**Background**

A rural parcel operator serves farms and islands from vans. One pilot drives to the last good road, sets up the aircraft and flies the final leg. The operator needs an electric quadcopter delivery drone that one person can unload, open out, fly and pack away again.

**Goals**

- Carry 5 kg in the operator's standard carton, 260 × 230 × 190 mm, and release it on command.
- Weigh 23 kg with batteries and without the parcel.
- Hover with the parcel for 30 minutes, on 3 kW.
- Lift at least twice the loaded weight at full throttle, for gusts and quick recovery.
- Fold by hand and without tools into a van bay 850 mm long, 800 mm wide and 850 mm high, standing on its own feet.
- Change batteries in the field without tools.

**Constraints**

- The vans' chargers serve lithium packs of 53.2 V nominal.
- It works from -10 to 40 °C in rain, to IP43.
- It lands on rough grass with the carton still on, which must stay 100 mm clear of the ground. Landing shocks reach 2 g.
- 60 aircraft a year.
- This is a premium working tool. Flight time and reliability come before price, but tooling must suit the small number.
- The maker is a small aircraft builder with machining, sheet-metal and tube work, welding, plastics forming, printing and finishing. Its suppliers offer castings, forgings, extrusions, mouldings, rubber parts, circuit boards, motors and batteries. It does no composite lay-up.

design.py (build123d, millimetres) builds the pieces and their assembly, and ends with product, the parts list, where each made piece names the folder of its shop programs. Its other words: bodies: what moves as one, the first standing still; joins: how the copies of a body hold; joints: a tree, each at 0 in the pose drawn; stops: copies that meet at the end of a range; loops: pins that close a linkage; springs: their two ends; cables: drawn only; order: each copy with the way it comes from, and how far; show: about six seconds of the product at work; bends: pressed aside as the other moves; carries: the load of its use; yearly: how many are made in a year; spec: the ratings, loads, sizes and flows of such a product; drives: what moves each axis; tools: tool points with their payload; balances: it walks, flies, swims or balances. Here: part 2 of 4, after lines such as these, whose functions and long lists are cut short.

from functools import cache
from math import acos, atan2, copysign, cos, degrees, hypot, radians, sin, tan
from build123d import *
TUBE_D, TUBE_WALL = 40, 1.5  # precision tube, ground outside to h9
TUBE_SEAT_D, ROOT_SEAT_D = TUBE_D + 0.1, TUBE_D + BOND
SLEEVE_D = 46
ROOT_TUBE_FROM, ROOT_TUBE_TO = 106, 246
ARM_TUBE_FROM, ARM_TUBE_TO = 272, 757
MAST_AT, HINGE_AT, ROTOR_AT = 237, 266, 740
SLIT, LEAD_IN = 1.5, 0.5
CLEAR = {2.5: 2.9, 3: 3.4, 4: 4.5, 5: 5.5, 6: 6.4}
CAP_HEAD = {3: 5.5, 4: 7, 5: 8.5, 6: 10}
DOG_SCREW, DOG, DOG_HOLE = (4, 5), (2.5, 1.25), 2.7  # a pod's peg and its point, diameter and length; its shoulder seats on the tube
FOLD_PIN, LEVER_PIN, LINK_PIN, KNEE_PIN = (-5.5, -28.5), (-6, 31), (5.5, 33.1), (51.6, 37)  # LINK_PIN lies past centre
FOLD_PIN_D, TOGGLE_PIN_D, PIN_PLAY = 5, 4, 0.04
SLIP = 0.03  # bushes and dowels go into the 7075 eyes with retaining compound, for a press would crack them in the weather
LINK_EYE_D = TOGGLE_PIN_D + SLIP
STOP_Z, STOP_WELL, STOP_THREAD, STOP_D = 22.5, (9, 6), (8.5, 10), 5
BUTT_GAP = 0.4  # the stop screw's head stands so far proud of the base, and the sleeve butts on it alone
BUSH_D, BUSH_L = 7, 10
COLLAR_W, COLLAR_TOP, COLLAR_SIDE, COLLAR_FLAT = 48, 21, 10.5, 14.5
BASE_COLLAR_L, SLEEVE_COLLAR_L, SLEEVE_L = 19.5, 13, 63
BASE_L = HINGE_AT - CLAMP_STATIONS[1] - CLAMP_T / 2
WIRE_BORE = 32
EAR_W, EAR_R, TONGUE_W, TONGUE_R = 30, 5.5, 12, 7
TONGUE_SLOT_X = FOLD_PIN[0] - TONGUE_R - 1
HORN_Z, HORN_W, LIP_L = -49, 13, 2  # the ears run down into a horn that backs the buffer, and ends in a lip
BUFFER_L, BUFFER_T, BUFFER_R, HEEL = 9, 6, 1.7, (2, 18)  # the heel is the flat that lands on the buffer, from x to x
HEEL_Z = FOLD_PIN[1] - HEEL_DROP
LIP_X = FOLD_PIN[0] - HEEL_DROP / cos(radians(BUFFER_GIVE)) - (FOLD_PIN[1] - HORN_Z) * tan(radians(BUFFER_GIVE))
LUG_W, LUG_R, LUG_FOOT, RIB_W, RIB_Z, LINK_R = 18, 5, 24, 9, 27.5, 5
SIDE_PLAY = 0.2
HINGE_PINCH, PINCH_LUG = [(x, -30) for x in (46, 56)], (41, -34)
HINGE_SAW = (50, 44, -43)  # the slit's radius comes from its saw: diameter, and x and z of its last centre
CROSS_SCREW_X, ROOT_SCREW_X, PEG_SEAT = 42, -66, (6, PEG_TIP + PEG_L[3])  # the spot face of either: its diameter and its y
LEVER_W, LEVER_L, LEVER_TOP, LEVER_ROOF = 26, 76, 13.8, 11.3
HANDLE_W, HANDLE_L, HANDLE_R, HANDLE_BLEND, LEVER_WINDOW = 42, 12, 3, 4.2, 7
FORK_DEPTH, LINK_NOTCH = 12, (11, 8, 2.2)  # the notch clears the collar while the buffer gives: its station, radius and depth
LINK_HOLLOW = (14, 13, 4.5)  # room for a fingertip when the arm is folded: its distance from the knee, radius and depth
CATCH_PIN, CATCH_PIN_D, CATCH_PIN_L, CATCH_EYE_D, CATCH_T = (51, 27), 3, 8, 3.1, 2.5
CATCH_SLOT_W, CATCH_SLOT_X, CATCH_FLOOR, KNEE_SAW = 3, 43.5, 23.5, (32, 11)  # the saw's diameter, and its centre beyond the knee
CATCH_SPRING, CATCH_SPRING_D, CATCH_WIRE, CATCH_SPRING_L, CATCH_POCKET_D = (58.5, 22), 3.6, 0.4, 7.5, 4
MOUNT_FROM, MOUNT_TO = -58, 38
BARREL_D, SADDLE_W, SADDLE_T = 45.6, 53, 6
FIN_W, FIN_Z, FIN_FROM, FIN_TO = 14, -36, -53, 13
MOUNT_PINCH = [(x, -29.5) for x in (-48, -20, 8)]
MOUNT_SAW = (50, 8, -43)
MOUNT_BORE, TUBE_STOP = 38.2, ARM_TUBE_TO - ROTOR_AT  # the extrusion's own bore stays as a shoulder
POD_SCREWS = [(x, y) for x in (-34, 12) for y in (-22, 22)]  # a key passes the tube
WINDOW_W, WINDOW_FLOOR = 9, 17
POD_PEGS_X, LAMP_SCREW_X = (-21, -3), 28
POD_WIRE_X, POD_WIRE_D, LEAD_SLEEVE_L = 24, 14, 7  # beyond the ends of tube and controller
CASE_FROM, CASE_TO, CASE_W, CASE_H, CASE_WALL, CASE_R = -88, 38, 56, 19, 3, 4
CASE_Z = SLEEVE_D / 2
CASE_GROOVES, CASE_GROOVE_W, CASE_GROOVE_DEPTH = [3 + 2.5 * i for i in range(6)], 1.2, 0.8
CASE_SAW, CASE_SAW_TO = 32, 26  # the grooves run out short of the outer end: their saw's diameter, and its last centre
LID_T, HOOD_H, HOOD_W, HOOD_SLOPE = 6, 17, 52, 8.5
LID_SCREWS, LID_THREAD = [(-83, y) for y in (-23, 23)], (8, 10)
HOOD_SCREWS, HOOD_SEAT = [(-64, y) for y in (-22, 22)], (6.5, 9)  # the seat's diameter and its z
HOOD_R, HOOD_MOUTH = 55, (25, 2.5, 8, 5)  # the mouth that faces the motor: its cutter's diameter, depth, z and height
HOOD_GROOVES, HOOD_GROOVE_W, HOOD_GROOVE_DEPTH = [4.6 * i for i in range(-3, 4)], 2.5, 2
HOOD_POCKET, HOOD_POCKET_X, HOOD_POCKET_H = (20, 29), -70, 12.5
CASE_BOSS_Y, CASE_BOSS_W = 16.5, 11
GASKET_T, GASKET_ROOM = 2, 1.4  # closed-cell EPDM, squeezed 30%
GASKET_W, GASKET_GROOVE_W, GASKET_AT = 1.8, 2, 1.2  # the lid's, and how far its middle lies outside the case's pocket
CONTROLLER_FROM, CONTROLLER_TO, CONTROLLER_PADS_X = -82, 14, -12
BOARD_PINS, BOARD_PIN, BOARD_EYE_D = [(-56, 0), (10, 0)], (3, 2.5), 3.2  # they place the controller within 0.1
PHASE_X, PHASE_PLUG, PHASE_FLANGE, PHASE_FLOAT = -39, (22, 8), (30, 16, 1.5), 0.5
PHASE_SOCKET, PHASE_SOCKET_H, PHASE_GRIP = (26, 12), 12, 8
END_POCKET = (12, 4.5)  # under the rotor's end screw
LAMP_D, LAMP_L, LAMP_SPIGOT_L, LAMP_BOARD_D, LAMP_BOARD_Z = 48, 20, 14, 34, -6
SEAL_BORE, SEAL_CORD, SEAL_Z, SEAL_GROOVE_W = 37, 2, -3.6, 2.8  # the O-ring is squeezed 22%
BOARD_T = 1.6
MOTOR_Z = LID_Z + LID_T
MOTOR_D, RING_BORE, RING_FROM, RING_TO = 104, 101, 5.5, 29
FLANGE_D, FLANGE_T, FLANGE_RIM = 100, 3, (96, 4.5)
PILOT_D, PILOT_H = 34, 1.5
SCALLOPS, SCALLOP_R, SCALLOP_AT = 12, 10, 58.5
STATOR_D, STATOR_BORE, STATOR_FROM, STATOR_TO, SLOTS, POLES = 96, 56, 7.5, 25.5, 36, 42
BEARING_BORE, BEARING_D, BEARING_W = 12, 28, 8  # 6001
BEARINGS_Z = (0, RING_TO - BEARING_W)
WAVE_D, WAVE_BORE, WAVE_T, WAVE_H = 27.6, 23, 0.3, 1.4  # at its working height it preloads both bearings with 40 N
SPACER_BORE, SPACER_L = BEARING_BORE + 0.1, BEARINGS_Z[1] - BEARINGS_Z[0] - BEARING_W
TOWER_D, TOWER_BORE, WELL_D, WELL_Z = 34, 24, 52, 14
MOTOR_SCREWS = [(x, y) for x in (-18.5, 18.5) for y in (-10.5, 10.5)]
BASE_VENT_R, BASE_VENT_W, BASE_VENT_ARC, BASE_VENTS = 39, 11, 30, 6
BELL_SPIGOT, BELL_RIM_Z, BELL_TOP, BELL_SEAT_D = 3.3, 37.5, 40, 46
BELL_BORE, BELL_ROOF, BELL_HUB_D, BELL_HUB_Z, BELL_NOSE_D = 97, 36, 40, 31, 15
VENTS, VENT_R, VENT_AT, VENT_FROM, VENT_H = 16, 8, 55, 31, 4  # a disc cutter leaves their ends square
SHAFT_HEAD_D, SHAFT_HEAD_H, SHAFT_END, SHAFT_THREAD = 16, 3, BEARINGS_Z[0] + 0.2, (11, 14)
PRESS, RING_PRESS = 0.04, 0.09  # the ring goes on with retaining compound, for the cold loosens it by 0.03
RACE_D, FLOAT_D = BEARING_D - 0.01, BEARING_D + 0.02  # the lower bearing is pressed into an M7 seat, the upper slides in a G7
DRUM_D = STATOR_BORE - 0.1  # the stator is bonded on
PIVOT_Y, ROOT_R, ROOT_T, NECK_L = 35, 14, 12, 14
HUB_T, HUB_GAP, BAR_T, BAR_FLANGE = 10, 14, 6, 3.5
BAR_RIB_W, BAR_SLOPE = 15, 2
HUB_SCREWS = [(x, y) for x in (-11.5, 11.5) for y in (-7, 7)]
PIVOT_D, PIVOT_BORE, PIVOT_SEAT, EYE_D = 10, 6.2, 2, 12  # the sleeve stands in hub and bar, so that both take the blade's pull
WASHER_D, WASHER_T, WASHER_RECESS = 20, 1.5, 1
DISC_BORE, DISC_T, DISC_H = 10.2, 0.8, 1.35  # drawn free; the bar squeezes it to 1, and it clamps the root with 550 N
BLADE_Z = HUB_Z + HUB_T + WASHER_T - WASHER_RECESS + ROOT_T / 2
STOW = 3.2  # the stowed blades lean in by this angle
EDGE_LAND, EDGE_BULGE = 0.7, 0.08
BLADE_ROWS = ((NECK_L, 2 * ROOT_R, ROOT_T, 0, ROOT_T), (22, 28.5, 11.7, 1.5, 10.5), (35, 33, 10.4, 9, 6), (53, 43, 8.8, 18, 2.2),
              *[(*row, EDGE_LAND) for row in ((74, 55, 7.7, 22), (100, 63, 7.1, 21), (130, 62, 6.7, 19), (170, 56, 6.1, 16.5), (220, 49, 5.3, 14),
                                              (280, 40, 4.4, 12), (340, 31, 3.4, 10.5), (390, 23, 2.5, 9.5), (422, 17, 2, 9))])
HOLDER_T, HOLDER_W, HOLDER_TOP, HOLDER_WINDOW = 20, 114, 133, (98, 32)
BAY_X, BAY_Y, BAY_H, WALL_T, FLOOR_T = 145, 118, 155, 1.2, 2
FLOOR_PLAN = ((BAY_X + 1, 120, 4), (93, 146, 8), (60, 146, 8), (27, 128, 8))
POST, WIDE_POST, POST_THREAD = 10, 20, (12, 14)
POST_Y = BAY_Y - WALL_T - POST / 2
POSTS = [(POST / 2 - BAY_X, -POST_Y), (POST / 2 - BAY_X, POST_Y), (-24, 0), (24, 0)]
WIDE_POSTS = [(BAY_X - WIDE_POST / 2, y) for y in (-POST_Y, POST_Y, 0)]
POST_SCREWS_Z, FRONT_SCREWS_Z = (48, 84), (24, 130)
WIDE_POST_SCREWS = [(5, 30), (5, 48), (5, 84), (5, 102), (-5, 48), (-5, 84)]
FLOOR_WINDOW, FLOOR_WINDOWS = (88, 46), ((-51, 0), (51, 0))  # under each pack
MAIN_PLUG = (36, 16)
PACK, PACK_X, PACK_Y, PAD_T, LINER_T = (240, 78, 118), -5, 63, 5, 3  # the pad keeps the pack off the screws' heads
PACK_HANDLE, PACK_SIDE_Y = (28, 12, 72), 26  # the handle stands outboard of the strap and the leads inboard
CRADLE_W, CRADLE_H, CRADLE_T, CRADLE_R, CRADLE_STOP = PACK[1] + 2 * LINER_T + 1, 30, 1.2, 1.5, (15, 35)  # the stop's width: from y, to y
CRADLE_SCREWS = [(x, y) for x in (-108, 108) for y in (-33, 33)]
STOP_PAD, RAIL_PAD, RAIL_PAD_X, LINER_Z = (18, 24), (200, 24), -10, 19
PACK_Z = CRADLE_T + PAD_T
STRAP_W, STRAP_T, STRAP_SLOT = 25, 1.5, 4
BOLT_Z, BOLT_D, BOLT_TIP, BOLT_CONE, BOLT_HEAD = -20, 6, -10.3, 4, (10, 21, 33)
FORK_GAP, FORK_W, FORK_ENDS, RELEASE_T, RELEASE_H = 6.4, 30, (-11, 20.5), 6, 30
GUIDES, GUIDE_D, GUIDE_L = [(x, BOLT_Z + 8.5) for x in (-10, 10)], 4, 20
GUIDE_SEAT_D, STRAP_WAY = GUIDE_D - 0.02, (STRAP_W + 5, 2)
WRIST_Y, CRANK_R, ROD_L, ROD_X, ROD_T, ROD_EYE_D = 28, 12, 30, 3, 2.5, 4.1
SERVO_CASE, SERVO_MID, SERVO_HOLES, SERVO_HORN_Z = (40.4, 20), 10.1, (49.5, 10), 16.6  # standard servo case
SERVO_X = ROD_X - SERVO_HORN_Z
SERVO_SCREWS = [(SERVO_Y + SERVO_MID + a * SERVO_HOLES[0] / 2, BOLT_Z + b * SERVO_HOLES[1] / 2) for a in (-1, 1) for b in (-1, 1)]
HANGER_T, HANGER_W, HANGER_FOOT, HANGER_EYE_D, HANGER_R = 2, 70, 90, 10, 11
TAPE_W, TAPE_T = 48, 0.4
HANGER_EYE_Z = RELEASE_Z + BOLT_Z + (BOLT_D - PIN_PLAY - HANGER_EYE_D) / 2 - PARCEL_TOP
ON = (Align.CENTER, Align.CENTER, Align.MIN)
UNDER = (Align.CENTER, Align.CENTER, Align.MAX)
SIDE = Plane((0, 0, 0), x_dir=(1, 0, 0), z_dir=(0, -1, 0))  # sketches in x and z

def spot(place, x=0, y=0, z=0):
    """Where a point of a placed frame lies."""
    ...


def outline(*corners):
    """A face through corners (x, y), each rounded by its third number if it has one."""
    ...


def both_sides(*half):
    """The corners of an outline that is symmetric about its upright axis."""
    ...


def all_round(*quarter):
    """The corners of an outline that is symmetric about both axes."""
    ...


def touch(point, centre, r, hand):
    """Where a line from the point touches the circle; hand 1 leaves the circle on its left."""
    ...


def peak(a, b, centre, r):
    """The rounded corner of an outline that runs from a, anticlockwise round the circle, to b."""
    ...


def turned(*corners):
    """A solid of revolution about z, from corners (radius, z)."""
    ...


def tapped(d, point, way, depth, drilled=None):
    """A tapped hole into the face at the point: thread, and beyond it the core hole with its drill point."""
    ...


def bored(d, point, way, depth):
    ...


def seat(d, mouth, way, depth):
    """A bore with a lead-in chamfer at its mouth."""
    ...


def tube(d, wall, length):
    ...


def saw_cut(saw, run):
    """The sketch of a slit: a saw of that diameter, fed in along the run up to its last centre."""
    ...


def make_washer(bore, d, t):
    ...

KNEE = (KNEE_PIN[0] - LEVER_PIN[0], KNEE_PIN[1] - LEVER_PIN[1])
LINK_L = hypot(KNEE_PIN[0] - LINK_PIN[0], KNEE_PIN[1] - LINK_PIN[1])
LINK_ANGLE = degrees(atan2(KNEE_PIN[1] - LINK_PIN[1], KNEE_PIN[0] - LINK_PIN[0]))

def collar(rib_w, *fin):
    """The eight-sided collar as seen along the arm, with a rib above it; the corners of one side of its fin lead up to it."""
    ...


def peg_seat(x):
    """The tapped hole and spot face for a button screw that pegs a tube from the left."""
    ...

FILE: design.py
@cache
def make_hinge_base():
    back, low = -BASE_COLLAR_L, FOLD_PIN[1] - EAR_R
    foot = LUG_FOOT + 1.5
    tip = (LIP_X, HORN_Z)
    side = outline(tip, peak(tip, (0, foot), FOLD_PIN, EAR_R), (0, foot), peak((0, foot), (back, foot), LEVER_PIN, LUG_R), (back, foot), (back, HORN_Z))
    with BuildPart() as base:
        extrude(Plane.YZ * collar(LUG_W, (HORN_W / 2, HORN_Z), (EAR_W / 2, low, 8), (EAR_W / 2, -COLLAR_TOP, 4.2)), -BASE_COLLAR_L)
        extrude(SIDE * side, COLLAR_W, both=True, mode=Mode.INTERSECT)
        add(bored(SLEEVE_D, (back, 0, 0), (-1, 0, 0), BASE_L - BASE_COLLAR_L))
        add(bored(ROOT_SEAT_D, (ROOT_TUBE_TO - HINGE_AT, 0, 0), (-1, 0, 0), BASE_L), mode=Mode.SUBTRACT)
        add(seat(WIRE_BORE, (0, 0, 0), (-1, 0, 0), BASE_L), mode=Mode.SUBTRACT)
        add(bored(STOP_WELL[0], (0, 0, STOP_Z), (-1, 0, 0), STOP_WELL[1]), mode=Mode.SUBTRACT)
        add(tapped(STOP_D, (-STOP_WELL[1], 0, STOP_Z), (-1, 0, 0), *STOP_THREAD), mode=Mode.SUBTRACT)
        chamfer(base.edges().filter_by(GeomType.CIRCLE).group_by(Axis.X)[0], LEAD_IN)
        slot = (TONGUE_W + SIDE_PLAY) / 2
        for end, depth in (((slot, HORN_Z - 1), LIP_X), ((slot, HORN_Z + LIP_L, BUFFER_R), TONGUE_SLOT_X)):
            extrude(Plane.YZ * outline(*both_sides(end, (slot, FOLD_PIN[1] + TONGUE_R + 3.7, 4.2))), depth, mode=Mode.SUBTRACT)
        with BuildSketch(SIDE):
            with Locations(FOLD_PIN):
                Circle(FOLD_PIN_D / 2)
            with Locations(LEVER_PIN):
                Circle(TOGGLE_PIN_D / 2)
        extrude(amount=COLLAR_W, both=True, mode=Mode.SUBTRACT)
        add(peg_seat(ROOT_SCREW_X), mode=Mode.SUBTRACT)
    return base.part


@cache
def make_fold_buffer():
    """Polyurethane rubber of 95 Shore A"""
    with BuildPart() as buffer:
        with BuildSketch():
            RectangleRounded(TONGUE_W, BUFFER_L, BUFFER_R)
        extrude(amount=BUFFER_T)
    return buffer.part


@cache
def make_hinge_sleeve():
    px, pz = FOLD_PIN
    pad = [spot(Pos(*KNEE_PIN) * Rot(0, 0, LINK_ANGLE), x, -LINK_R)[:2] for x in (3, -5)]
    top, keel, fin = pz + TONGUE_R, -SLEEVE_D / 2 - 1, TONGUE_W / 2
    heel, foot = (HEEL[0], HEEL_Z), (BUTT_GAP, LUG_FOOT + 1.5)
    with BuildSketch(SIDE) as side:
        add(outline(touch(heel, FOLD_PIN, TONGUE_R, -1), (*heel, 4.2), (HEEL[1], HEEL_Z, 2), (HEEL[1] + 6, keel, 4.2), (PINCH_LUG[0] - 3, keel, 4.2), (*PINCH_LUG, 3),
                    (SLEEVE_L, PINCH_LUG[1], 4), (SLEEVE_L, RIB_Z), *pad, (KNEE_PIN[0] - 12, RIB_Z, 4.2), (SLEEVE_COLLAR_L - 1, RIB_Z, 4.2),
                    peak((SLEEVE_COLLAR_L - 1, RIB_Z), foot, LINK_PIN, LINK_R), foot, (BUTT_GAP, top), (px, top)))
        with Locations(FOLD_PIN):
            Circle(TONGUE_R)
    with BuildPart() as sleeve:
        extrude(Plane.YZ.offset(BUTT_GAP) * collar(RIB_W, (fin, -45), (fin, -COLLAR_TOP, 4.2), (COLLAR_FLAT, -COLLAR_TOP)), SLEEVE_COLLAR_L - BUTT_GAP)
        with BuildSketch(Plane.YZ.offset(SLEEVE_COLLAR_L)) as barrel:
            Circle(SLEEVE_D / 2)
            Rectangle(RIB_W, 45, align=(Align.CENTER, Align.MIN))
            Rectangle(TONGUE_W, 45, align=(Align.CENTER, Align.MAX))
            fillet(barrel.vertices().filter_by(lambda v: 10 < abs(v.Y) < 30), 8.2)
        extrude(amount=SLEEVE_L - SLEEVE_COLLAR_L)
        with Locations((BUTT_GAP, 0, top)):
            Box(20, TONGUE_W, 20, align=(Align.MAX, Align.CENTER, Align.MAX))
        extrude(side.sketch, COLLAR_W, both=True, mode=Mode.INTERSECT)
        add(seat(TUBE_SEAT_D, (SLEEVE_L, 0, 0), (-1, 0, 0), HINGE_AT + SLEEVE_L - ARM_TUBE_FROM), mode=Mode.SUBTRACT)
        add(seat(WIRE_BORE, (BUTT_GAP, 0, 0), (1, 0, 0), SLEEVE_L), mode=Mode.SUBTRACT)
        extrude(SIDE * saw_cut(HINGE_SAW, (40, 0)), SLIT / 2, both=True, mode=Mode.SUBTRACT)
        with BuildSketch(SIDE):
            with Locations(FOLD_PIN):
                Circle((BUSH_D + SLIP) / 2)
            with Locations(LINK_PIN):
                Circle(LINK_EYE_D / 2)
            with Locations(CATCH_PIN):
                Circle((CATCH_PIN_D + SLIP) / 2)
        extrude(amount=COLLAR_W, both=True, mode=Mode.SUBTRACT)
        with BuildSketch(Plane.XY.offset(CATCH_FLOOR)):
            with Locations((SLEEVE_L, 0)):
                SlotCenterToCenter(2 * (SLEEVE_L - CATCH_SLOT_X), CATCH_SLOT_W)
        extrude(amount=10, mode=Mode.SUBTRACT)
        add(bored(CATCH_POCKET_D, (CATCH_SPRING[0], 0, CATCH_SPRING[1]), (0, 0, 1), 10), mode=Mode.SUBTRACT)
        for x, z in HINGE_PINCH:
            add(bored(CLEAR[3], (x, 0, z), (0, 1, 0), TONGUE_W), mode=Mode.SUBTRACT)
            add(bored(3, (x, 0, z), (0, -1, 0), TONGUE_W), mode=Mode.SUBTRACT)
        add(peg_seat(CROSS_SCREW_X), mode=Mode.SUBTRACT)
    return sleeve.part


@cache
def make_latch_lever():
    """Its origin is on the lever pin."""
    arch, hump, root = (8, 2), (4, LEVER_TOP), (KNEE[0] + 7, LEVER_ROOF)
    waist = (KNEE[0] - 14, 6)
    side = outline((-LUG_R - 1.5, -LUG_R, LUG_R), (3, -LUG_R, LUG_R), (*arch, 6), (*waist, 12), peak(waist, root, KNEE, LUG_R), (*root, 4.2),
                   (LEVER_L, LEVER_ROOF), (LEVER_L, LEVER_TOP, 1), (*hump, 6), (-LUG_R - 1.5, 3, LUG_R))
    inner, neck = (LUG_W + SIDE_PLAY) / 2, LEVER_L - HANDLE_L
    wing = [(KNEE[0], LEVER_W / 2), (neck, LEVER_W / 2, HANDLE_BLEND), (neck, HANDLE_W / 2, HANDLE_R), (LEVER_L, HANDLE_W / 2, HANDLE_R)]
    with BuildPart() as lever:
        extrude(SIDE * side, LEVER_W / 2, both=True)
        with BuildPart() as handle:
            extrude(SIDE * side, HANDLE_W / 2, both=True)
            extrude(Plane.XY.offset(LEVER_ROOF) * outline(*wing, *[(c[0], -c[1], *c[2:]) for c in reversed(wing)]), LEVER_TOP, mode=Mode.INTERSECT)
        with Locations((0, 0, LEVER_ROOF)):
            Box(200, 2 * inner, 30, align=UNDER, mode=Mode.SUBTRACT)
        extrude(outline((-20, -inner), (LEVER_WINDOW, -inner, 4.2), (LEVER_WINDOW, inner, 4.2), (-20, inner)), 20, mode=Mode.SUBTRACT)
        with BuildSketch(SIDE):
            with Locations((0, 0), KNEE):
                Circle(TOGGLE_PIN_D / 2)
        extrude(amount=LEVER_W, both=True, mode=Mode.SUBTRACT)
    return lever.part


@cache
def make_latch_link():
    """Its origin is on the link pin, its x runs to the knee."""
    (station, r, depth), (behind, hollow_r, hollow) = LINK_NOTCH, LINK_HOLLOW
    with BuildPart() as link:
        with BuildSketch(SIDE):
            with Locations((LINK_L / 2, 0)):
                SlotCenterToCenter(LINK_L, 2 * LINK_R)
            Circle(LINK_EYE_D / 2, mode=Mode.SUBTRACT)
            with Locations((LINK_L, 0)):
                Circle(TOGGLE_PIN_D / 2, mode=Mode.SUBTRACT)
            with Locations((station, LINK_R + r - depth)):
                Circle(r, mode=Mode.SUBTRACT)
            with Locations((LINK_L - behind, hollow - LINK_R - hollow_r)):
                Circle(hollow_r, mode=Mode.SUBTRACT)
        extrude(amount=(LUG_W - SIDE_PLAY) / 2, both=True)
        Box(2 * FORK_DEPTH, RIB_W + SIDE_PLAY, 20, mode=Mode.SUBTRACT)
        add(bored(KNEE_SAW[0], (LINK_L + KNEE_SAW[1], -CATCH_SLOT_W / 2, 0), (0, 1, 0), CATCH_SLOT_W), mode=Mode.SUBTRACT)
    return link.part


@cache
def make_safety_catch(eye=CATCH_EYE_D):
    """Its origin is on its pin. It rests on its heel, and the knee pin pushes it aside by the ramp on its hook."""
    knee_x, knee_y, throat = KNEE_PIN[0] - CATCH_PIN[0], KNEE_PIN[1] - CATCH_PIN[1], TOGGLE_PIN_D / 2 + 0.2
    heel, seat_x, seat_y = CATCH_FLOOR - CATCH_PIN[1], CATCH_SPRING[0] - CATCH_PIN[0], CATCH_SPRING[1] + CATCH_SPRING_L - CATCH_PIN[1]
    tip, hook, notch = knee_x - 1.1, knee_y + throat, CATCH_SPRING_D / 2 + 0.6
    with BuildPart() as catch:
        with BuildSketch():
            add(outline((-6, heel, 0.5), (-3.5, heel), (2.2, -3, 2), (seat_x - notch, 0), (seat_x - notch, seat_y, 0.4), (seat_x + notch, seat_y, 0.4),
                        (seat_x + notch, 0), (19, 0, 1), (19, 3, 1.5), (11, 5, 4), (6.5, 5, 1.5), (6.5, 14.8, 2), (2.5, 14.8, 1), (tip, hook + 0.5),
                        (tip, hook), (knee_x + throat, hook, 1.5), (knee_x + throat, knee_y - 3, 2), (-6, -0.5, 2)))
            Circle(eye / 2, mode=Mode.SUBTRACT)
        extrude(amount=CATCH_T)
    return catch.part


@cache
def make_catch_spring():
    return tube(CATCH_SPRING_D, CATCH_WIRE, CATCH_SPRING_L)


def pin_profile(d, grip, groove_d, groove_w):
    """Corners (radius, z) of a headed pin with the groove for a DIN 6799 clip; the head bears on z = 0."""
    r, head, groove = (d - PIN_PLAY) / 2, d / 2 + 1.5, -grip - 0.1
    tip = groove - groove_w - 1.5
    return [(0, tip), (r - 0.4, tip), (r, tip + 0.4), (r, groove - groove_w), (groove_d / 2, groove - groove_w), (groove_d / 2, groove), (r, groove),
            (r, 0), (head, 0), (head, 1.2), (head - 0.8, 2), (0, 2)]


FOLD_PIN_SIZES = (FOLD_PIN_D, EAR_W, 4, 0.8)
TOGGLE_PIN_SIZES = (TOGGLE_PIN_D, LEVER_W, 3.2, 0.8)


@cache
def make_fold_pin():
    return turned(*pin_profile(*FOLD_PIN_SIZES))


@cache
def make_toggle_pin():
    return turned(*pin_profile(*TOGGLE_PIN_SIZES))


@cache
def make_fold_bush():
    return make_washer(FOLD_PIN_D, BUSH_D, BUSH_L)


# ---------------------------------------------------------------- Pod


def mount_section():
    """The extruded section of the motor mount: sleeve, saddle and pinch fin."""
    with BuildSketch() as section:
        Circle(BARREL_D / 2)
        with Locations((0, CASE_Z - SADDLE_T / 2)):
            RectangleRounded(SADDLE_W, SADDLE_T, 1)
        with Locations((0, FIN_Z / 2)):
            RectangleRounded(FIN_W, -FIN_Z, 1.5)
        fillet(section.vertices().filter_by(lambda v: abs(hypot(v.X, v.Y) - BARREL_D / 2) < 0.01 and abs(v.Y) > 1), 0.6)
        Circle(MOUNT_BORE / 2, mode=Mode.SUBTRACT)
    return section.sketch


@cache
def make_motor_mount():
    under = -SLEEVE_D / 2
    with BuildPart() as mount:
        extrude(Plane.YZ.offset(MOUNT_FROM) * mount_section(), MOUNT_TO - MOUNT_FROM)
        add(seat(TUBE_SEAT_D, (MOUNT_FROM, 0, 0), (1, 0, 0), TUBE_STOP - MOUNT_FROM), mode=Mode.SUBTRACT)
        add(seat(TUBE_SEAT_D, (MOUNT_TO, 0, 0), (-1, 0, 0), LAMP_SPIGOT_L + 0.5), mode=Mode.SUBTRACT)
        for end, out in ((FIN_FROM, -30), (FIN_TO, 30)):
            extrude(SIDE * outline((end, -45), (end, under, 4.2), (end + out, under), (end + out, -45)), FIN_W, both=True, mode=Mode.SUBTRACT)
        extrude(SIDE * saw_cut(MOUNT_SAW, (-90, 0)), SLIT / 2, both=True, mode=Mode.SUBTRACT)
        for x, y in POD_SCREWS:
            with BuildSketch(Plane((x, copysign(WINDOW_FLOOR, y), 0), x_dir=(0, 0, 1), z_dir=(0, y, 0))):
                SlotOverall(2 * (CASE_Z - SADDLE_T) - 1, WINDOW_W)
            extrude(amount=10, mode=Mode.SUBTRACT)
            add(bored(CLEAR[4], (x, y, CASE_Z), (0, 0, -1), SADDLE_T + 1), mode=Mode.SUBTRACT)
        for x, z in MOUNT_PINCH:
            add(bored(CLEAR[4], (x, 0, z), (0, 1, 0), FIN_W), mode=Mode.SUBTRACT)
            add(bored(4, (x, 0, z), (0, -1, 0), FIN_W), mode=Mode.SUBTRACT)
        for x, d in (*[(x, DOG_SCREW[0]) for x in POD_PEGS_X], (LAMP_SCREW_X, 2.5)):
            add(bored(d, (x, -SLEEVE_D, 0), (0, 1, 0), 2 * SLEEVE_D), mode=Mode.SUBTRACT)
        add(bored(POD_WIRE_D, (POD_WIRE_X, 0, 0), (0, 0, 1), SLEEVE_D), mode=Mode.SUBTRACT)
    return mount.part


def case_plan():
    return outline(*[(x, y, CASE_R) for x, y in ((CASE_FROM, -CASE_W / 2), (CASE_TO, -CASE_W / 2), (CASE_TO, CASE_W / 2), (CASE_FROM, CASE_W / 2))])


def pocket_plan(grow=0):
    """The case's pocket, which passes inside all the screws; grown, it is the line of the lid's gasket."""
    wall, boss, reach = CASE_W / 2 - CASE_WALL + grow, CASE_BOSS_Y + grow, CASE_BOSS_W / 2 - grow
    bay, nose, ledge = 4.2 + grow, 4.2 - grow, HOOD_SCREWS[0][0] + reach
    half = [(CASE_FROM + CASE_WALL - grow, boss, bay), (ledge, boss, nose), (ledge, wall, bay)]
    for x in sorted({x for x, _ in POD_SCREWS}):
        half += [(x - reach, wall, bay), (x - reach, boss, nose), (x + reach, boss, nose), (x + reach, wall, bay)]
    half.append((CASE_TO - CASE_WALL + grow, wall, bay))
    return outline(*half, *[(x, -y, r) for x, y, r in reversed(half)])


def gasket_band(width):
    with BuildSketch() as band:
        add(pocket_plan(GASKET_AT + width / 2))
        add(pocket_plan(GASKET_AT - width / 2), mode=Mode.SUBTRACT)
    return band.sketch


@cache
def make_lid_gasket():
    """It sticks in the lid's groove, and the lid is drawn down metal to metal."""
    with BuildPart() as gasket:
        extrude(gasket_band(GASKET_W), GASKET_T)
    return gasket.part


@cache
def make_controller_case():
    with BuildPart() as case:
        extrude(case_plan(), CASE_H)
        extrude(Plane.XY.offset(CASE_WALL) * pocket_plan(), CASE_H, mode=Mode.SUBTRACT)
        with Locations(*[(x, y, CASE_WALL) for x, y in BOARD_PINS]):
            Cylinder(BOARD_PIN[0] / 2, BOARD_PIN[1], align=ON)
        with BuildSketch(*[Plane.XY.offset(z) for z in CASE_GROOVES]):
            for side in (-1, 1):
                add(saw_cut((CASE_SAW, CASE_SAW_TO, side * ((CASE_W + CASE_SAW) / 2 - CASE_GROOVE_DEPTH)), (CASE_FROM - CASE_SAW_TO, 0)))
        extrude(amount=CASE_GROOVE_W, mode=Mode.SUBTRACT)
        with Locations(*POD_SCREWS):
            Cylinder(CLEAR[4] / 2, CASE_H, align=ON, mode=Mode.SUBTRACT)
        with Locations((POD_WIRE_X, 0)):
            Cylinder(POD_WIRE_D / 2, CASE_WALL, align=ON, mode=Mode.SUBTRACT)
        for x, y in LID_SCREWS + HOOD_SCREWS:
            add(tapped(3, (x, y, CASE_H), (0, 0, -1), *LID_THREAD), mode=Mode.SUBTRACT)
    return case.part


def phase_plan(size, play=0):
    """The plan of the plug that takes the motor's three phases through the lid."""
    with BuildSketch() as plan:
        with Locations((PHASE_X, 0)):
            SlotOverall(size[0] + play, size[1] + play, rotation=90)
    return plan.sketch


@cache
def make_controller_lid():
    """It carries the motor, and a finned hood over the controller's capacitors."""
    with BuildPart() as lid:
        extrude(case_plan(), LID_T)
        with BuildSketch(Plane.XY.offset(LID_T)):
            half = [(-40, HOOD_W / 2), (-72, HOOD_W / 2, 3), (-78, 17.5, 4.2), (CASE_FROM + 2, 17.5, 2)]
            add(outline(*half, *[(c[0], -c[1], *c[2:]) for c in reversed(half)]))
            Circle(HOOD_R, mode=Mode.SUBTRACT)
        extrude(amount=HOOD_H - LID_T)
        cheeks = outline(*both_sides((HOOD_W / 2, 0), (HOOD_W / 2, HOOD_H - HOOD_SLOPE), (HOOD_W / 2 - HOOD_SLOPE - 1, HOOD_H + 1)))
        extrude(Plane.YZ * (outline(*both_sides((CASE_W, LID_T), (CASE_W, HOOD_H + 0.5))) - cheeks), CASE_FROM, mode=Mode.SUBTRACT)
        cutter, depth, sill, height = HOOD_MOUTH
        add(bored(cutter, (cutter / 2 - HOOD_R - depth, 0, sill), (0, 0, 1), height), mode=Mode.SUBTRACT)
        with Locations(*[(x, y, HOOD_H) for x, y in HOOD_SCREWS]):
            CounterBoreHole(CLEAR[3] / 2, HOOD_SEAT[0] / 2, HOOD_H - HOOD_SEAT[1])
        with Locations(*[(HOOD_POCKET_X, y, HOOD_H) for y in HOOD_GROOVES]):
            Box(50, HOOD_GROOVE_W, HOOD_GROOVE_DEPTH, align=UNDER, mode=Mode.SUBTRACT)
        with BuildSketch():
            with Locations((HOOD_POCKET_X, 0)):
                RectangleRounded(*HOOD_POCKET, 4.2)
        extrude(amount=HOOD_POCKET_H, mode=Mode.SUBTRACT)
        add(seat(PILOT_D, (0, 0, LID_T), (0, 0, -1), PILOT_H + 0.5), mode=Mode.SUBTRACT)
        add(bored(END_POCKET[0], (0, 0, LID_T), (0, 0, -1), END_POCKET[1]), mode=Mode.SUBTRACT)
        with BuildSketch():
            with Locations(*MOTOR_SCREWS):
                Circle(CLEAR[4] / 2)
            with Locations(*POD_SCREWS):
                Circle(2)
            with Locations(*LID_SCREWS):
                Circle(CLEAR[3] / 2)
        extrude(amount=LID_T, mode=Mode.SUBTRACT)
        extrude(phase_plan(PHASE_PLUG, 2 * PHASE_FLOAT), LID_T, mode=Mode.SUBTRACT)
        extrude(Plane.XY.offset(LID_T) * phase_plan(PHASE_FLANGE, 2 * PHASE_FLOAT), -PHASE_FLANGE[2] - GASKET_ROOM, mode=Mode.SUBTRACT)
        extrude(gasket_band(GASKET_GROOVE_W), GASKET_ROOM, mode=Mode.SUBTRACT)
    return lid.part


@cache
def make_speed_controller():
    """Its board lies over the case's two pins, on an insulating heat pad. Potting seals it and grips its leads, and is not drawn"""
    with BuildPart() as controller:
        with Locations((CONTROLLER_FROM, 0, 0)):
            Box(CONTROLLER_TO - CONTROLLER_FROM, 32, BOARD_T, align=(Align.MIN, Align.CENTER, Align.MIN))
        with Locations(*BOARD_PINS):
            Hole(BOARD_EYE_D / 2)
        with Locations(*[(x, y, BOARD_T) for x in (-54, -26, -18, -10, -2, 6) for y in (-11, 11)]):
            Box(6, 7, 2.3, align=ON)
        with Locations((-24, 0, BOARD_T)):
            Box(9, 9, 1.4, align=ON)
        with Locations(*[(CONTROLLER_PADS_X, y, BOARD_T) for y in (-3, 3)]):
            Box(6, 5, 5, align=(Align.MAX, Align.CENTER, Align.MIN))
        with Locations(*[(HOOD_POCKET_X, y, BOARD_T) for y in (-7, 7)]):
            Cylinder(6.25, 24, align=ON)
        extrude(Plane.XY.offset(BOARD_T) * phase_plan(PHASE_SOCKET), PHASE_SOCKET_H)
        extrude(Plane.XY.offset(BOARD_T + PHASE_SOCKET_H) * phase_plan(PHASE_PLUG, -PRESS), -PHASE_GRIP - 0.5, mode=Mode.SUBTRACT)
    return controller.part


@cache
def make_phase_plug():
    """The winding's tails are soldered and potted into its back. Its flange floats between motor base and gasket, so that it finds the socket as the lid goes on."""
    tip = CASE_Z + CASE_WALL + BOARD_T + PHASE_SOCKET_H - PHASE_GRIP - MOTOR_Z
    with BuildPart() as plug:
        extrude(Plane.XY.offset(tip) * phase_plan(PHASE_PLUG), 2 - tip)
        chamfer(plug.edges().group_by(Axis.Z)[0], 1)
        extrude(phase_plan(PHASE_FLANGE), -PHASE_FLANGE[2])
    return plug.part


@cache
def make_plug_gasket():
    with BuildPart() as gasket:
        extrude(phase_plan(PHASE_FLANGE), GASKET_T)
        extrude(phase_plan(PHASE_PLUG), GASKET_T, mode=Mode.SUBTRACT)
    return gasket.part


@cache
def make_lamp_cap():
    """Its z runs outward from the end of the mount, its y is up."""
    spigot, groove, r = TUBE_D / 2 - 0.15, SEAL_BORE / 2, LAMP_D / 2
    low, high = SEAL_Z - SEAL_GROOVE_W / 2, SEAL_Z + SEAL_GROOVE_W / 2
    room, back = LAMP_BOARD_D / 2 + 0.2, -LAMP_SPIGOT_L
    with BuildPart() as cap:
        add(turned((room, back), (spigot - 0.8, back), (spigot, back + 0.8), (spigot, low), (groove, low), (groove, high), (spigot, high), (spigot, 0),
                   (r - 1.5, 0), (r - 1.5, 14, 4), (15, LAMP_L, 4), (0, LAMP_L), (0, LAMP_L - 2), (14, LAMP_L - 2, 2), (r - 3.5, 13, 2), (r - 3.5, 4), (16, 2),
                   (16, LAMP_BOARD_Z), (room, LAMP_BOARD_Z)))
        with PolarLocations(r - 1.5, 10, start_angle=18):
            Box(3, 7, 11, align=ON)
        extrude(outline(*both_sides((8, -20.5), (6, -35, 3))), 11)
        add(bored(CLEAR[2.5], (-r, 0, LAMP_SCREW_X - MOUNT_TO), (1, 0, 0), LAMP_D), mode=Mode.SUBTRACT)
        add(bored(POD_WIRE_D + 1, (0, 0, POD_WIRE_X - MOUNT_TO), (0, 1, 0), r), mode=Mode.SUBTRACT)  # the leads' way
    return cap.part


@cache
def make_lamp_board():
    with BuildPart() as board:
        Cylinder(LAMP_BOARD_D / 2, BOARD_T, align=ON)
    return board.part

# ---------------------------------------------------------------- Motor
# The finished bell is balanced on its shaft to G2.5, with putty in its hollow.


def base_profile():
    """Corners (radius, z) of the motor base as it is turned."""
    race, slide, drum, tower, pilot = RACE_D / 2, FLOAT_D / 2, DRUM_D / 2, TOWER_D / 2, PILOT_D / 2 - 0.03
    low, high = BEARINGS_Z[0] + BEARING_W, BEARINGS_Z[1] - WAVE_H
    return [(race + 0.5, -PILOT_H), (pilot - 0.4, -PILOT_H), (pilot, 0.4 - PILOT_H), (pilot, 0), (FLANGE_D / 2 - 0.5, 0), (FLANGE_D / 2, 0.5),
            (FLANGE_D / 2, FLANGE_RIM[1]), (drum + 2, FLANGE_RIM[1]), (drum + 2, STATOR_FROM), (drum, STATOR_FROM), (drum, STATOR_TO - 0.8), (drum - 0.5, STATOR_TO),
            (tower, STATOR_TO), (tower, RING_TO), (slide + 0.5, RING_TO), (slide, RING_TO - 0.5), (slide, high), (TOWER_BORE / 2, high), (TOWER_BORE / 2, low),
            (race, low), (race, 0.5 - PILOT_H)]


@cache
def make_motor_base():
    with BuildPart() as base:
        add(turned(*base_profile()))
        add(Pos(0, 0, WELL_Z) * make_washer(TOWER_D, WELL_D, RING_TO), mode=Mode.SUBTRACT)
        add(Pos(0, 0, FLANGE_T) * make_washer(DRUM_D + 4, FLANGE_RIM[0], 4), mode=Mode.SUBTRACT)
        with BuildSketch():
            with BuildLine(mode=Mode.PRIVATE) as path:
                CenterArc((0, 0), BASE_VENT_R, -BASE_VENT_ARC / 2, BASE_VENT_ARC)
            with PolarLocations(0, BASE_VENTS):
                SlotArc(path.edge(), BASE_VENT_W)
            with PolarLocations(SCALLOP_AT, SCALLOPS):
                Circle(SCALLOP_R)
            with Locations(*MOTOR_SCREWS):
                Circle(2)
        extrude(amount=WELL_Z, mode=Mode.SUBTRACT)
    return base.part


@cache
def make_stator_core():
    with BuildPart() as core:
        with BuildSketch(Plane.XY.offset(STATOR_FROM)):
            Circle(STATOR_D / 2)
            Circle(STATOR_D / 2 - 1.4, mode=Mode.SUBTRACT)
            with PolarLocations(STATOR_D / 2, SLOTS, start_angle=180 / SLOTS):
                Rectangle(4, 1.8, mode=Mode.SUBTRACT)
            with PolarLocations(39.8, SLOTS):
                Rectangle(14.4, 3)
            Circle(33)
            Circle(STATOR_BORE / 2, mode=Mode.SUBTRACT)
        extrude(amount=STATOR_TO - STATOR_FROM)
    return core.part


@cache
def make_stator_winding():
    stack, middle = STATOR_TO - STATOR_FROM, (STATOR_FROM + STATOR_TO) / 2
    with BuildPart() as coil:
        for r, w in ((34, 5.4), (46, 7.4)):
            with BuildSketch(Plane.YZ.offset(r)):
                with Locations((0, middle)):
                    add(outline(*all_round((w / 2, stack / 2 + 0.8), (1.2, stack / 2 + 2.4))))
        loft(ruled=True)
        with Locations((40, 0, middle)):
            Box(14, 3, stack, mode=Mode.SUBTRACT)
    with BuildPart() as winding:
        with PolarLocations(0, SLOTS):
            add(coil.part)
        add(Pos(0, 0, STATOR_FROM - 2) * make_washer(66, 71, 1.5))  # the links between the coils
    return winding.part


@cache
def make_magnet_set():
    with BuildPart() as magnets:
        add(Pos(0, 0, STATOR_FROM - 1) * make_washer(STATOR_D + 1, RING_BORE - 0.1, STATOR_TO - STATOR_FROM + 1))
        with Locations((0, 0, STATOR_FROM)):
            with PolarLocations(RING_BORE / 2, POLES):
                Box(6, 1.4, 30, align=ON, mode=Mode.SUBTRACT)
    return magnets.part


def ring_profile():
    inner, outer = RING_BORE / 2, MOTOR_D / 2
    return [(inner, RING_FROM), (outer - 0.4, RING_FROM), (outer, RING_FROM + 0.4), (outer, RING_TO), (inner + 0.3, RING_TO), (inner, RING_TO - 0.3)]


@cache
def make_rotor_ring():
    return turned(*ring_profile())


def bell_profile():
    """Corners (radius, z) of the bell as it is turned."""
    bore, spigot, outer, low = BEARING_BORE / 2, (RING_BORE + RING_PRESS) / 2, MOTOR_D / 2, RING_TO - BELL_SPIGOT
    return [(bore, RING_TO), (BELL_BORE / 2, RING_TO), (BELL_BORE / 2, low), (spigot - 0.4, low), (spigot, low + 0.4), (spigot, RING_TO), (outer, RING_TO),
            (outer, BELL_RIM_Z - 0.8), (outer - 0.8, BELL_RIM_Z), (BELL_SEAT_D / 2, BELL_TOP), (bore + 0.5, BELL_TOP), (bore, BELL_TOP - 0.5)]


@cache
def make_rotor_bell():
    with BuildPart() as bell:
        add(turned(*bell_profile()))
        add(Pos(0, 0, RING_TO) * make_washer(BELL_HUB_D, BELL_BORE, BELL_ROOF - RING_TO), mode=Mode.SUBTRACT)
        add(Pos(0, 0, RING_TO) * make_washer(BELL_NOSE_D, BELL_HUB_D + 2, BELL_HUB_Z - RING_TO), mode=Mode.SUBTRACT)
        with Locations((0, 0, VENT_FROM)):
            with PolarLocations(VENT_AT, VENTS):
                Cylinder(VENT_R, VENT_H, align=ON, mode=Mode.SUBTRACT)
        with Locations(*[(x, y, BELL_TOP) for x, y in HUB_SCREWS]):
            Hole(2)
    return bell.part


@cache
def make_bearing_spacer():
    return make_washer(SPACER_BORE, BELL_NOSE_D, SPACER_L)


def shaft_profile():
    r, tight, head, top = BEARING_BORE / 2, (BEARING_BORE + PRESS) / 2, SHAFT_HEAD_D / 2 - 0.02, BELL_TOP + SHAFT_HEAD_H
    return [(0, SHAFT_END), (r - 0.5, SHAFT_END), (r, SHAFT_END + 0.5), (r, RING_TO - 0.3), (tight, RING_TO), (tight, BELL_TOP), (head, BELL_TOP),
            (head, top - 0.5), (head - 0.5, top), (0, top)]


@cache
def make_rotor_shaft():
    """Its head is the pilot of the propeller hub."""
    with BuildPart() as shaft:
        add(turned(*shaft_profile()))
        add(tapped(5, (0, 0, SHAFT_END), (0, 0, 1), *SHAFT_THREAD), mode=Mode.SUBTRACT)
    return shaft.part


# ---------------------------------------------------------------- Propeller
# The blades come in matched pairs, and each propeller is balanced by sanding the tip of its heavier blade.


@cache
def make_propeller_hub():
    """The horns of its web stop each blade when it is stowed, either way round."""
    lean, reach = radians(STOW), NECK_L - 1
    tip = (reach * cos(lean) - ROOT_R * sin(lean), PIVOT_Y - reach * sin(lean) - ROOT_R * cos(lean))
    heel = (2, tip[1] + (tip[0] - 2) * tan(lean))
    with BuildPart() as hub:
        extrude(outline(*all_round((BELL_SEAT_D / 2 - 1, 9, 12), (ROOT_R - 1.5, PIVOT_Y + ROOT_R, ROOT_R))), HUB_T)
        with BuildSketch(Plane.XY.offset(HUB_T)):
            add(outline(*all_round((5, 11.5, 4.2), (tip[0], 17), tip, heel)))
            with Locations((0, -PIVOT_Y), (0, PIVOT_Y)):
                Circle(ROOT_R + 0.6, mode=Mode.SUBTRACT)
        extrude(amount=HUB_GAP)
        add(seat(SHAFT_HEAD_D, (0, 0, 0), (0, 0, 1), SHAFT_HEAD_H + 0.5), mode=Mode.SUBTRACT)
        for y in (-PIVOT_Y, PIVOT_Y):
            add(seat(PIVOT_D, (0, y, HUB_T), (0, 0, -1), PIVOT_SEAT), mode=Mode.SUBTRACT)
        with BuildSketch():
            with Locations(*HUB_SCREWS):
                Circle(CLEAR[4] / 2)
            with Locations((0, -PIVOT_Y), (0, PIVOT_Y)):
                Circle(3)
        extrude(amount=HUB_T, mode=Mode.SUBTRACT)
    return hub.part


@cache
def make_hub_bar():
    with BuildPart() as bar:
        extrude(outline(*all_round((BAR_RIB_W / 2 + 0.3, 15, 8), (ROOT_R - 0.5, 24, 8), (ROOT_R - 0.5, PIVOT_Y + ROOT_R - 0.5, ROOT_R - 0.6))), BAR_FLANGE)
        with BuildSketch():
            SlotCenterToCenter(2 * PIVOT_Y, BAR_RIB_W, rotation=90)
        extrude(amount=BAR_T)
        chamfer(bar.edges().group_by(Axis.Z)[-1], BAR_SLOPE)
        for y in (-PIVOT_Y, PIVOT_Y):
            add(seat(PIVOT_D, (0, y, 0), (0, 0, 1), PIVOT_SEAT), mode=Mode.SUBTRACT)
            add(seat(CLEAR[6], (0, y, BAR_T), (0, 0, -1), BAR_T), mode=Mode.SUBTRACT)
    return bar.part


def sleeve_profile():
    bore, r, length = PIVOT_BORE / 2, (PIVOT_D - PIN_PLAY) / 2, HUB_GAP + 2 * PIVOT_SEAT
    return [(bore, 0), (r - 0.3, 0), (r, 0.3), (r, length - 0.3), (r - 0.3, length), (bore, length)]


@cache
def make_pivot_sleeve():
    return turned(*sleeve_profile())


@cache
def make_disc_spring():
    """DIN 2093; its bore's edge is down."""
    bore, rim = DISC_BORE / 2, WASHER_D / 2
    return turned((bore, 0), (rim, DISC_H - DISC_T), (rim, DISC_H), (bore, DISC_T))


def aerofoil(station, chord, thickness, pitch, land, hand):
    """A section of the blade, leading edge toward +y for hand 1. Its edges are rounded."""
    slope, depth, flats = tan(radians(pitch)), thickness - land, chord - 2 * EDGE_BULGE * land

    def skin(share):
        points = []
        for i in range(9):
            f = i * (i + 2) / 80
            y = flats * (0.5 - f)
            full = f ** 0.6 * (1 - f) / 0.347
            points.append(Vector(station, hand * y, y * slope + copysign(land / 2, share) + share * depth * full))
        return points

    back = 0.5 + 0.3 * min(pitch / 9, 1)
    upper, lower = skin(back), skin(back - 1)
    nose, tail = (Vector(station, hand * y, y * slope) for y in (chord / 2, -chord / 2))
    return Wire([Edge.make_spline(upper, parameters=list(range(9))), Edge.make_spline([upper[-1], tail, lower[-1]], parameters=[0, 1, 2]),
                 Edge.make_spline(lower[::-1], parameters=list(range(9))), Edge.make_spline([lower[0], nose, upper[0]], parameters=[0, 1, 2])])


@cache
def blade(hand):
    """The solid root runs out into the aerofoil without a step."""
    flat, top = ROOT_R - EDGE_BULGE * ROOT_T, ROOT_T / 2
    with BuildPart() as whole:
        with BuildSketch(Plane.YZ) as half:
            with BuildLine():
                Polyline((flat, -top), (0, -top), (0, top), (flat, top))
                Bezier((flat, top), (2 * ROOT_R - flat, 0), (flat, -top))
            make_face()
        revolve(axis=Axis.Z, revolution_arc=180)
        with BuildSketch(Plane.YZ):
            add(half.sketch_local)
            mirror(about=Plane.YZ)
        extrude(amount=NECK_L)
        add(Solid.make_loft([aerofoil(*row, hand) for row in BLADE_ROWS]))
        Cylinder(EYE_D / 2, ROOT_T, mode=Mode.SUBTRACT)
        with Locations((0, 0, -ROOT_T / 2), (0, 0, ROOT_T / 2)):
            Cylinder(WASHER_D / 2 + 0.2, 2 * WASHER_RECESS, mode=Mode.SUBTRACT)
    return whole.part


def make_anticlockwise_blade():
    return blade(1)


def make_clockwise_blade():
    return blade(-1)


@cache
def make_blade_holder():
    """Foam for transport: its jaw is pushed over the tube from the side, and the blades lie in its window."""
    w = HOLDER_W / 2
    with BuildPart() as holder:
        with BuildSketch():
            add(outline((w, HOLDER_TOP, 14), (-w, HOLDER_TOP, 14), (-w, 62, 30), (-42, -10, 30), (-28, -52, 10), (40, -52, 6), (51, -37, 5), (44, -25, 5),
                        (12, -15), (12, 15), (47, 20, 4), (w, 33, 6)))
            Circle(TUBE_D / 2 - 0.5, mode=Mode.SUBTRACT)
            with PolarLocations(TUBE_D / 2, 3, start_angle=90, angular_range=270):
                RectangleRounded(18, 9, 2, mode=Mode.SUBTRACT)
            with Locations((0, BLADE_Z)):
                RectangleRounded(*HOLDER_WINDOW, 4, mode=Mode.SUBTRACT)
            with Locations((w, BLADE_Z)):
                Rectangle(w, 0.6, mode=Mode.SUBTRACT)  # the slit that lets the blades in and out
        extrude(amount=HOLDER_T)
    return holder.part


# ---------------------------------------------------------------- Battery bay


def bay_post(width):
    with BuildPart() as post:
        Box(width, POST, BAY_H, align=ON)
        add(tapped(4, (0, 0, 0), (0, 0, 1), *POST_THREAD), mode=Mode.SUBTRACT)
        add(tapped(4, (0, 0, BAY_H), (0, 0, -1), *POST_THREAD), mode=Mode.SUBTRACT)
    return post.part


@cache
def make_bay_post():
    with BuildPart() as post:
        add(bay_post(POST))
        for z in POST_SCREWS_Z:
            add(bored(3, (0, -POST, z), (0, 1, 0), 2 * POST), mode=Mode.SUBTRACT)
        for z in FRONT_SCREWS_Z:
            add(bored(3, (-POST, 0, z), (1, 0, 0), 2 * POST), mode=Mode.SUBTRACT)
    return post.part


@cache
def make_tail_post():
    with BuildPart() as post:
        add(bay_post(WIDE_POST))
        for x, z in WIDE_POST_SCREWS:
            add(bored(3, (x, -POST, z), (0, 1, 0), 2 * POST), mode=Mode.SUBTRACT)
    return post.part


WALL_SCREWS = [(POSTS[0][0], z) for z in POST_SCREWS_Z] + [(WIDE_POSTS[0][0] + x, z) for x, z in WIDE_POST_SCREWS]
FRONT_SCREWS = [(y, z) for y in (-POST_Y, POST_Y) for z in FRONT_SCREWS_Z]


def bay_wall(half, screws):
    with BuildPart() as wall:
        with BuildSketch():
            with Locations((0, BAY_H / 2)):
                RectangleRounded(2 * half, BAY_H - 0.6, 2)
            with Locations(*screws):
                Circle(CLEAR[3] / 2, mode=Mode.SUBTRACT)
        extrude(amount=WALL_T)
    return wall.part


@cache
def make_bay_side():
    return bay_wall(BAY_X, WALL_SCREWS)


def make_bay_front():
    return bay_wall(BAY_Y, FRONT_SCREWS)


def make_bay_floor():
    with BuildPart() as floor:
        with BuildSketch():
            add(outline(*all_round(*FLOOR_PLAN)))
            with Locations(*POSTS, *WIDE_POSTS):
                Circle(CLEAR[4] / 2, mode=Mode.SUBTRACT)
            with Locations((PACK_X, -PACK_Y), (PACK_X, PACK_Y)):
                with GridLocations(PACK[0] + STRAP_SLOT, 0, 2, 1):
                    RectangleRounded(STRAP_SLOT, STRAP_W + 2, 1, mode=Mode.SUBTRACT)
                with Locations(*FLOOR_WINDOWS):
                    RectangleRounded(*FLOOR_WINDOW, 10, mode=Mode.SUBTRACT)
                with Locations(*CRADLE_SCREWS):
                    Circle(CLEAR[3] / 2, mode=Mode.SUBTRACT)
            with GridLocations(190, 266, 2, 2):
                Circle(3, mode=Mode.SUBTRACT)  # lashing holes
        extrude(amount=FLOOR_T)
    return floor.part


CRADLE_NOSE, CRADLE_EDGE = CRADLE_R - LINER_T - PACK[0] / 2, CRADLE_W / 2 - CRADLE_R  # where the bends begin
CRADLE_RAIL = ((CRADLE_NOSE + 4, 0), (PACK[0] / 2, 0), (PACK[0] / 2, 8, 3), (PACK[0] / 2 - 30, CRADLE_H, 10), (CRADLE_NOSE + 4, CRADLE_H, 4))


def cradle_base():
    with BuildSketch() as base:
        add(outline((CRADLE_NOSE, -CRADLE_EDGE), (PACK[0] / 2, -CRADLE_EDGE), (PACK[0] / 2, CRADLE_EDGE), (CRADLE_NOSE, CRADLE_EDGE)))
        with Locations(*FLOOR_WINDOWS):
            RectangleRounded(*FLOOR_WINDOW, 10, mode=Mode.SUBTRACT)
        with Locations((CRADLE_NOSE, 0)):
            RectangleRounded(2 * LINER_T, STRAP_W + 2, 1, mode=Mode.SUBTRACT)
        with Locations(*CRADLE_SCREWS):
            Circle(CLEAR[3] / 2, mode=Mode.SUBTRACT)
    return base.sketch


def cradle_stop(foot=0):
    """The outline of a front stop, from its bend up."""
    inner, outer = CRADLE_STOP
    return outline((inner, foot), (outer, foot), (outer, CRADLE_H, 4), (inner, CRADLE_H, 4))


@cache
def make_battery_cradle():
    """A pack slides in between its padded rails up to two padded stops; the strap pulls it down and against them."""
    outer = CRADLE_R + CRADLE_T
    with BuildSketch() as bend:
        Circle(outer)
        Circle(CRADLE_R, mode=Mode.SUBTRACT)
        Rectangle(outer, outer, align=(Align.MIN, Align.MAX), mode=Mode.INTERSECT)
    with BuildPart() as cradle:
        extrude(cradle_base(), CRADLE_T)
        extrude(Plane((CRADLE_RAIL[0][0], CRADLE_EDGE, outer), x_dir=(0, 1, 0), z_dir=(1, 0, 0)) * bend.sketch, CRADLE_RAIL[1][0] - CRADLE_RAIL[0][0])
        extrude(Pos(0, CRADLE_W / 2, outer) * (SIDE * outline(*CRADLE_RAIL)), -CRADLE_T)
        extrude(Plane((CRADLE_NOSE, CRADLE_STOP[0], outer), x_dir=(-1, 0, 0), z_dir=(0, 1, 0)) * bend.sketch, CRADLE_STOP[1] - CRADLE_STOP[0])
        extrude(Pos(CRADLE_NOSE - CRADLE_R, 0, outer) * (Plane.YZ * cradle_stop()), -CRADLE_T)
        mirror(about=Plane.XZ)
    return cradle.part


@cache
def make_battery_pack():
    """Its origin is in its middle; it lies either way up."""
    reach, width, height = PACK_HANDLE
    with BuildPart() as pack:
        Box(*PACK)
        fillet(pack.edges(), 4)
        with BuildSketch(SIDE.offset(-PACK_SIDE_Y)):
            with Locations((PACK[0] / 2, 0)):
                RectangleRounded(2 * reach, height, 12)
                RectangleRounded(2 * reach - 12, height - 12, 6, mode=Mode.SUBTRACT)
        extrude(amount=width / 2, both=True)
    return pack.part


@cache
def make_battery_pad():
    with BuildPart() as pad:
        with BuildSketch():
            RectangleRounded(PACK[0] - 10, 2 * CRADLE_SCREWS[1][1] - CAP_HEAD[3] - 1.5, 6)
            with Locations(*FLOOR_WINDOWS):
                RectangleRounded(FLOOR_WINDOW[0], FLOOR_WINDOW[1] - 10, 10, mode=Mode.SUBTRACT)
        extrude(amount=PAD_T)
    return pad.part


def liner(size):
    with BuildPart() as pad:
        with BuildSketch():
            RectangleRounded(*size, 4)
        extrude(amount=LINER_T)
    return pad.part


@cache
def make_stop_pad():
    return liner(STOP_PAD)


@cache
def make_rail_pad():
    return liner(RAIL_PAD)


@cache
def make_battery_strap():
    """Lengthwise round one pack and under the floor; it is cinched at the open tail."""
    end, top, low = PACK[0] / 2, PACK_Z + PACK[2], -FLOOR_T
    with BuildPart() as strap:
        with BuildSketch(SIDE):
            add(outline(*both_sides((end + STRAP_T, low - STRAP_T, STRAP_T), (end + STRAP_T, top + STRAP_T, 4 + STRAP_T))))
            add(outline(*both_sides((end, low), (end, top, 4))), mode=Mode.SUBTRACT)
        extrude(amount=STRAP_W / 2, both=True)
        with Locations((end, 0, top - 20)):
            Box(3 * STRAP_T, STRAP_W + 6, 12, align=(Align.MIN, Align.CENTER, Align.CENTER))  # its buckle
    return strap.part


@cache
def make_battery_socket():
    """Its flange lies on y = 0, with the screws at z = 0; the plug comes from below."""
    with BuildPart() as socket:
        with Locations((0, 0, -6)):
            Box(*MAIN_PLUG, 24, align=(Align.CENTER, Align.MIN, Align.MAX))
            Box(WIDE_POST, 2, 11, align=(Align.CENTER, Align.MIN, Align.MIN))
        with Locations((0, MAIN_PLUG[1] / 2, -30)):
            Box(MAIN_PLUG[0] - 4, MAIN_PLUG[1] - 4, 12, align=ON, mode=Mode.SUBTRACT)
        for x in (-5, 5):
            add(bored(CLEAR[3], (x, 0, 0), (0, 1, 0), 2), mode=Mode.SUBTRACT)
    return socket.part


@cache
def make_battery_plug():
    with BuildPart() as plug:
        with Locations((0, MAIN_PLUG[1] / 2, -30)):
            Box(MAIN_PLUG[0] - 4 + PRESS, MAIN_PLUG[1] - 4, 12, align=ON)
            Box(MAIN_PLUG[0], MAIN_PLUG[1] - 1, 18, align=UNDER)
        fillet(plug.edges().filter_by(Axis.Z).group_by(SortBy.LENGTH)[-1], 3)
    return plug.part


# ---------------------------------------------------------------- Parcel release
# A servo crank draws the bolt out of the fork. Shut, crank and rod stand at dead centre, and the fork bears the parcel.
# Pushed home, the hanger's round head seats between two guide pins, with its eye on the bolt's axis.


def make_release_body():
    ears = sorted({y for y, _ in SERVO_SCREWS})
    wing, far = POSTS[3][0] + 7, ears[1] + 5
    with BuildPart() as body:
        extrude(outline((-wing, FORK_ENDS[0] - 1, 4), (wing, FORK_ENDS[0] - 1, 4), (wing, 11, 4), (FORK_W / 2 + 1, 11, 6.5), (FORK_W / 2 + 1, 24, 3), (-6, 44, 6.5), (-6, far, 3), (SERVO_X - 9, far, 3),
                        (SERVO_X - 9, 16, 6.5), (-wing, 11, 4)), -RELEASE_T)
        with BuildSketch():
            for y0, y1 in ((FORK_ENDS[0], -FORK_GAP / 2), (FORK_GAP / 2, FORK_ENDS[1])):
                with Locations((0, (y0 + y1) / 2)):
                    RectangleRounded(FORK_W, y1 - y0, 1)
            with Locations(*[(SERVO_X - 4, y) for y in ears]):
                RectangleRounded(8, 8, 1)
        extrude(amount=-RELEASE_H)
        add(bored(BOLT_D, (0, FORK_ENDS[0], BOLT_Z), (0, 1, 0), FORK_ENDS[1] - FORK_ENDS[0]), mode=Mode.SUBTRACT)
        for x, z in GUIDES:
            add(bored(GUIDE_SEAT_D, (x, FORK_ENDS[0], z), (0, 1, 0), FORK_ENDS[1] - FORK_ENDS[0]), mode=Mode.SUBTRACT)
        with Locations((0, PACK_Y, 0)):
            Box(2 * wing, *STRAP_WAY, align=UNDER, mode=Mode.SUBTRACT)
        for y, z in SERVO_SCREWS:
            add(bored(4, (SERVO_X, y, z), (-1, 0, 0), 8), mode=Mode.SUBTRACT)
        with Locations(*POSTS[2:]):
            Cylinder(CLEAR[4] / 2, RELEASE_T, align=UNDER, mode=Mode.SUBTRACT)
    return body.part


def bolt_profile():
    r, (head_d, neck, end) = (BOLT_D - PIN_PLAY) / 2, BOLT_HEAD
    return [(0, BOLT_TIP), (r - BOLT_CONE / 2, BOLT_TIP), (r, BOLT_TIP + BOLT_CONE), (r, neck), (head_d / 2, neck), (head_d / 2, end - 0.5), (head_d / 2 - 0.5, end), (0, end)]


def make_release_bolt():
    with BuildPart() as bolt:
        add(turned(*bolt_profile()))
        with Locations((ROD_X, 0, BOLT_HEAD[1])):
            Box(10, 20, 20, align=(Align.MIN, Align.CENTER, Align.MIN), mode=Mode.SUBTRACT)
        add(bored(3, (ROD_X, 0, WRIST_Y), (-1, 0, 0), 10), mode=Mode.SUBTRACT)
    return bolt.part


def make_release_rod(eye=ROD_EYE_D):
    with BuildPart() as rod:
        with BuildSketch():
            with Locations((ROD_L / 2, 0)):
                SlotCenterToCenter(ROD_L, 10)
            with Locations((0, 0), (ROD_L, 0)):
                Circle(eye / 2, mode=Mode.SUBTRACT)
        extrude(amount=ROD_T)
    return rod.part


def make_servo_case():
    """The ears lie on z = 0 and the output stands on the z axis."""
    with BuildPart() as case:
        with Locations((-SERVO_MID, 0, -26.7)):
            Box(*SERVO_CASE, 36.7, align=ON)
        fillet(case.edges().filter_by(Axis.Z), 1)
        with BuildSketch():
            with Locations((-SERVO_MID, 0)):
                RectangleRounded(54.5, SERVO_CASE[1], 1.6)
                with GridLocations(*SERVO_HOLES, 2, 2):
                    Circle(2.2, mode=Mode.SUBTRACT)
        extrude(amount=2.5)
        with Locations((0, 0, 10)):
            Cylinder(6.5, 1.6, align=ON)
        with Locations((0, 0, 11.6)):
            Hole(3, 6)
    return case.part


def make_servo_output():
    """The 25-tooth shaft with its aluminium horn."""
    with BuildPart() as output:
        with Locations((0, 0, 5.7)):
            Cylinder(2.95, 7, align=ON)
        extrude(Plane.XY.offset(SERVO_HORN_Z) * outline((-6, -6, 5), (CRANK_R + 3.1, -2.7, 2.8), (CRANK_R + 3.1, 2.7, 2.8), (-6, 6, 5)), -4.5)
        with Locations((0, 0, SERVO_HORN_Z)):
            Cylinder(2.7, 1.5, align=ON)
        add(bored(3, (CRANK_R, 0, SERVO_HORN_Z), (0, 0, -1), 5), mode=Mode.SUBTRACT)
    return output.part


def make_parcel_hanger():
    """Its foot lies across the parcel's flaps, under a band of tape that runs through it and right round the carton."""
    w, low = HANGER_W / 2, 12
    with BuildPart() as hanger:
        with BuildSketch():
            RectangleRounded(HANGER_W, 2 * HANGER_FOOT, 6)
        extrude(amount=HANGER_T)
        with BuildSketch(SIDE):
            add(outline((-w, 0), (w, 0), (w, low), peak((w, low), (-w, low), (0, HANGER_EYE_Z), HANGER_R), (-w, low)))
            with Locations((0, HANGER_EYE_Z)):
                Circle(HANGER_EYE_D / 2, mode=Mode.SUBTRACT)
            with Locations((0, HANGER_T)):
                Rectangle(TAPE_W + 2, 4, align=(Align.CENTER, Align.MIN), mode=Mode.SUBTRACT)
        extrude(amount=HANGER_T / 2, both=True)
    return hanger.part
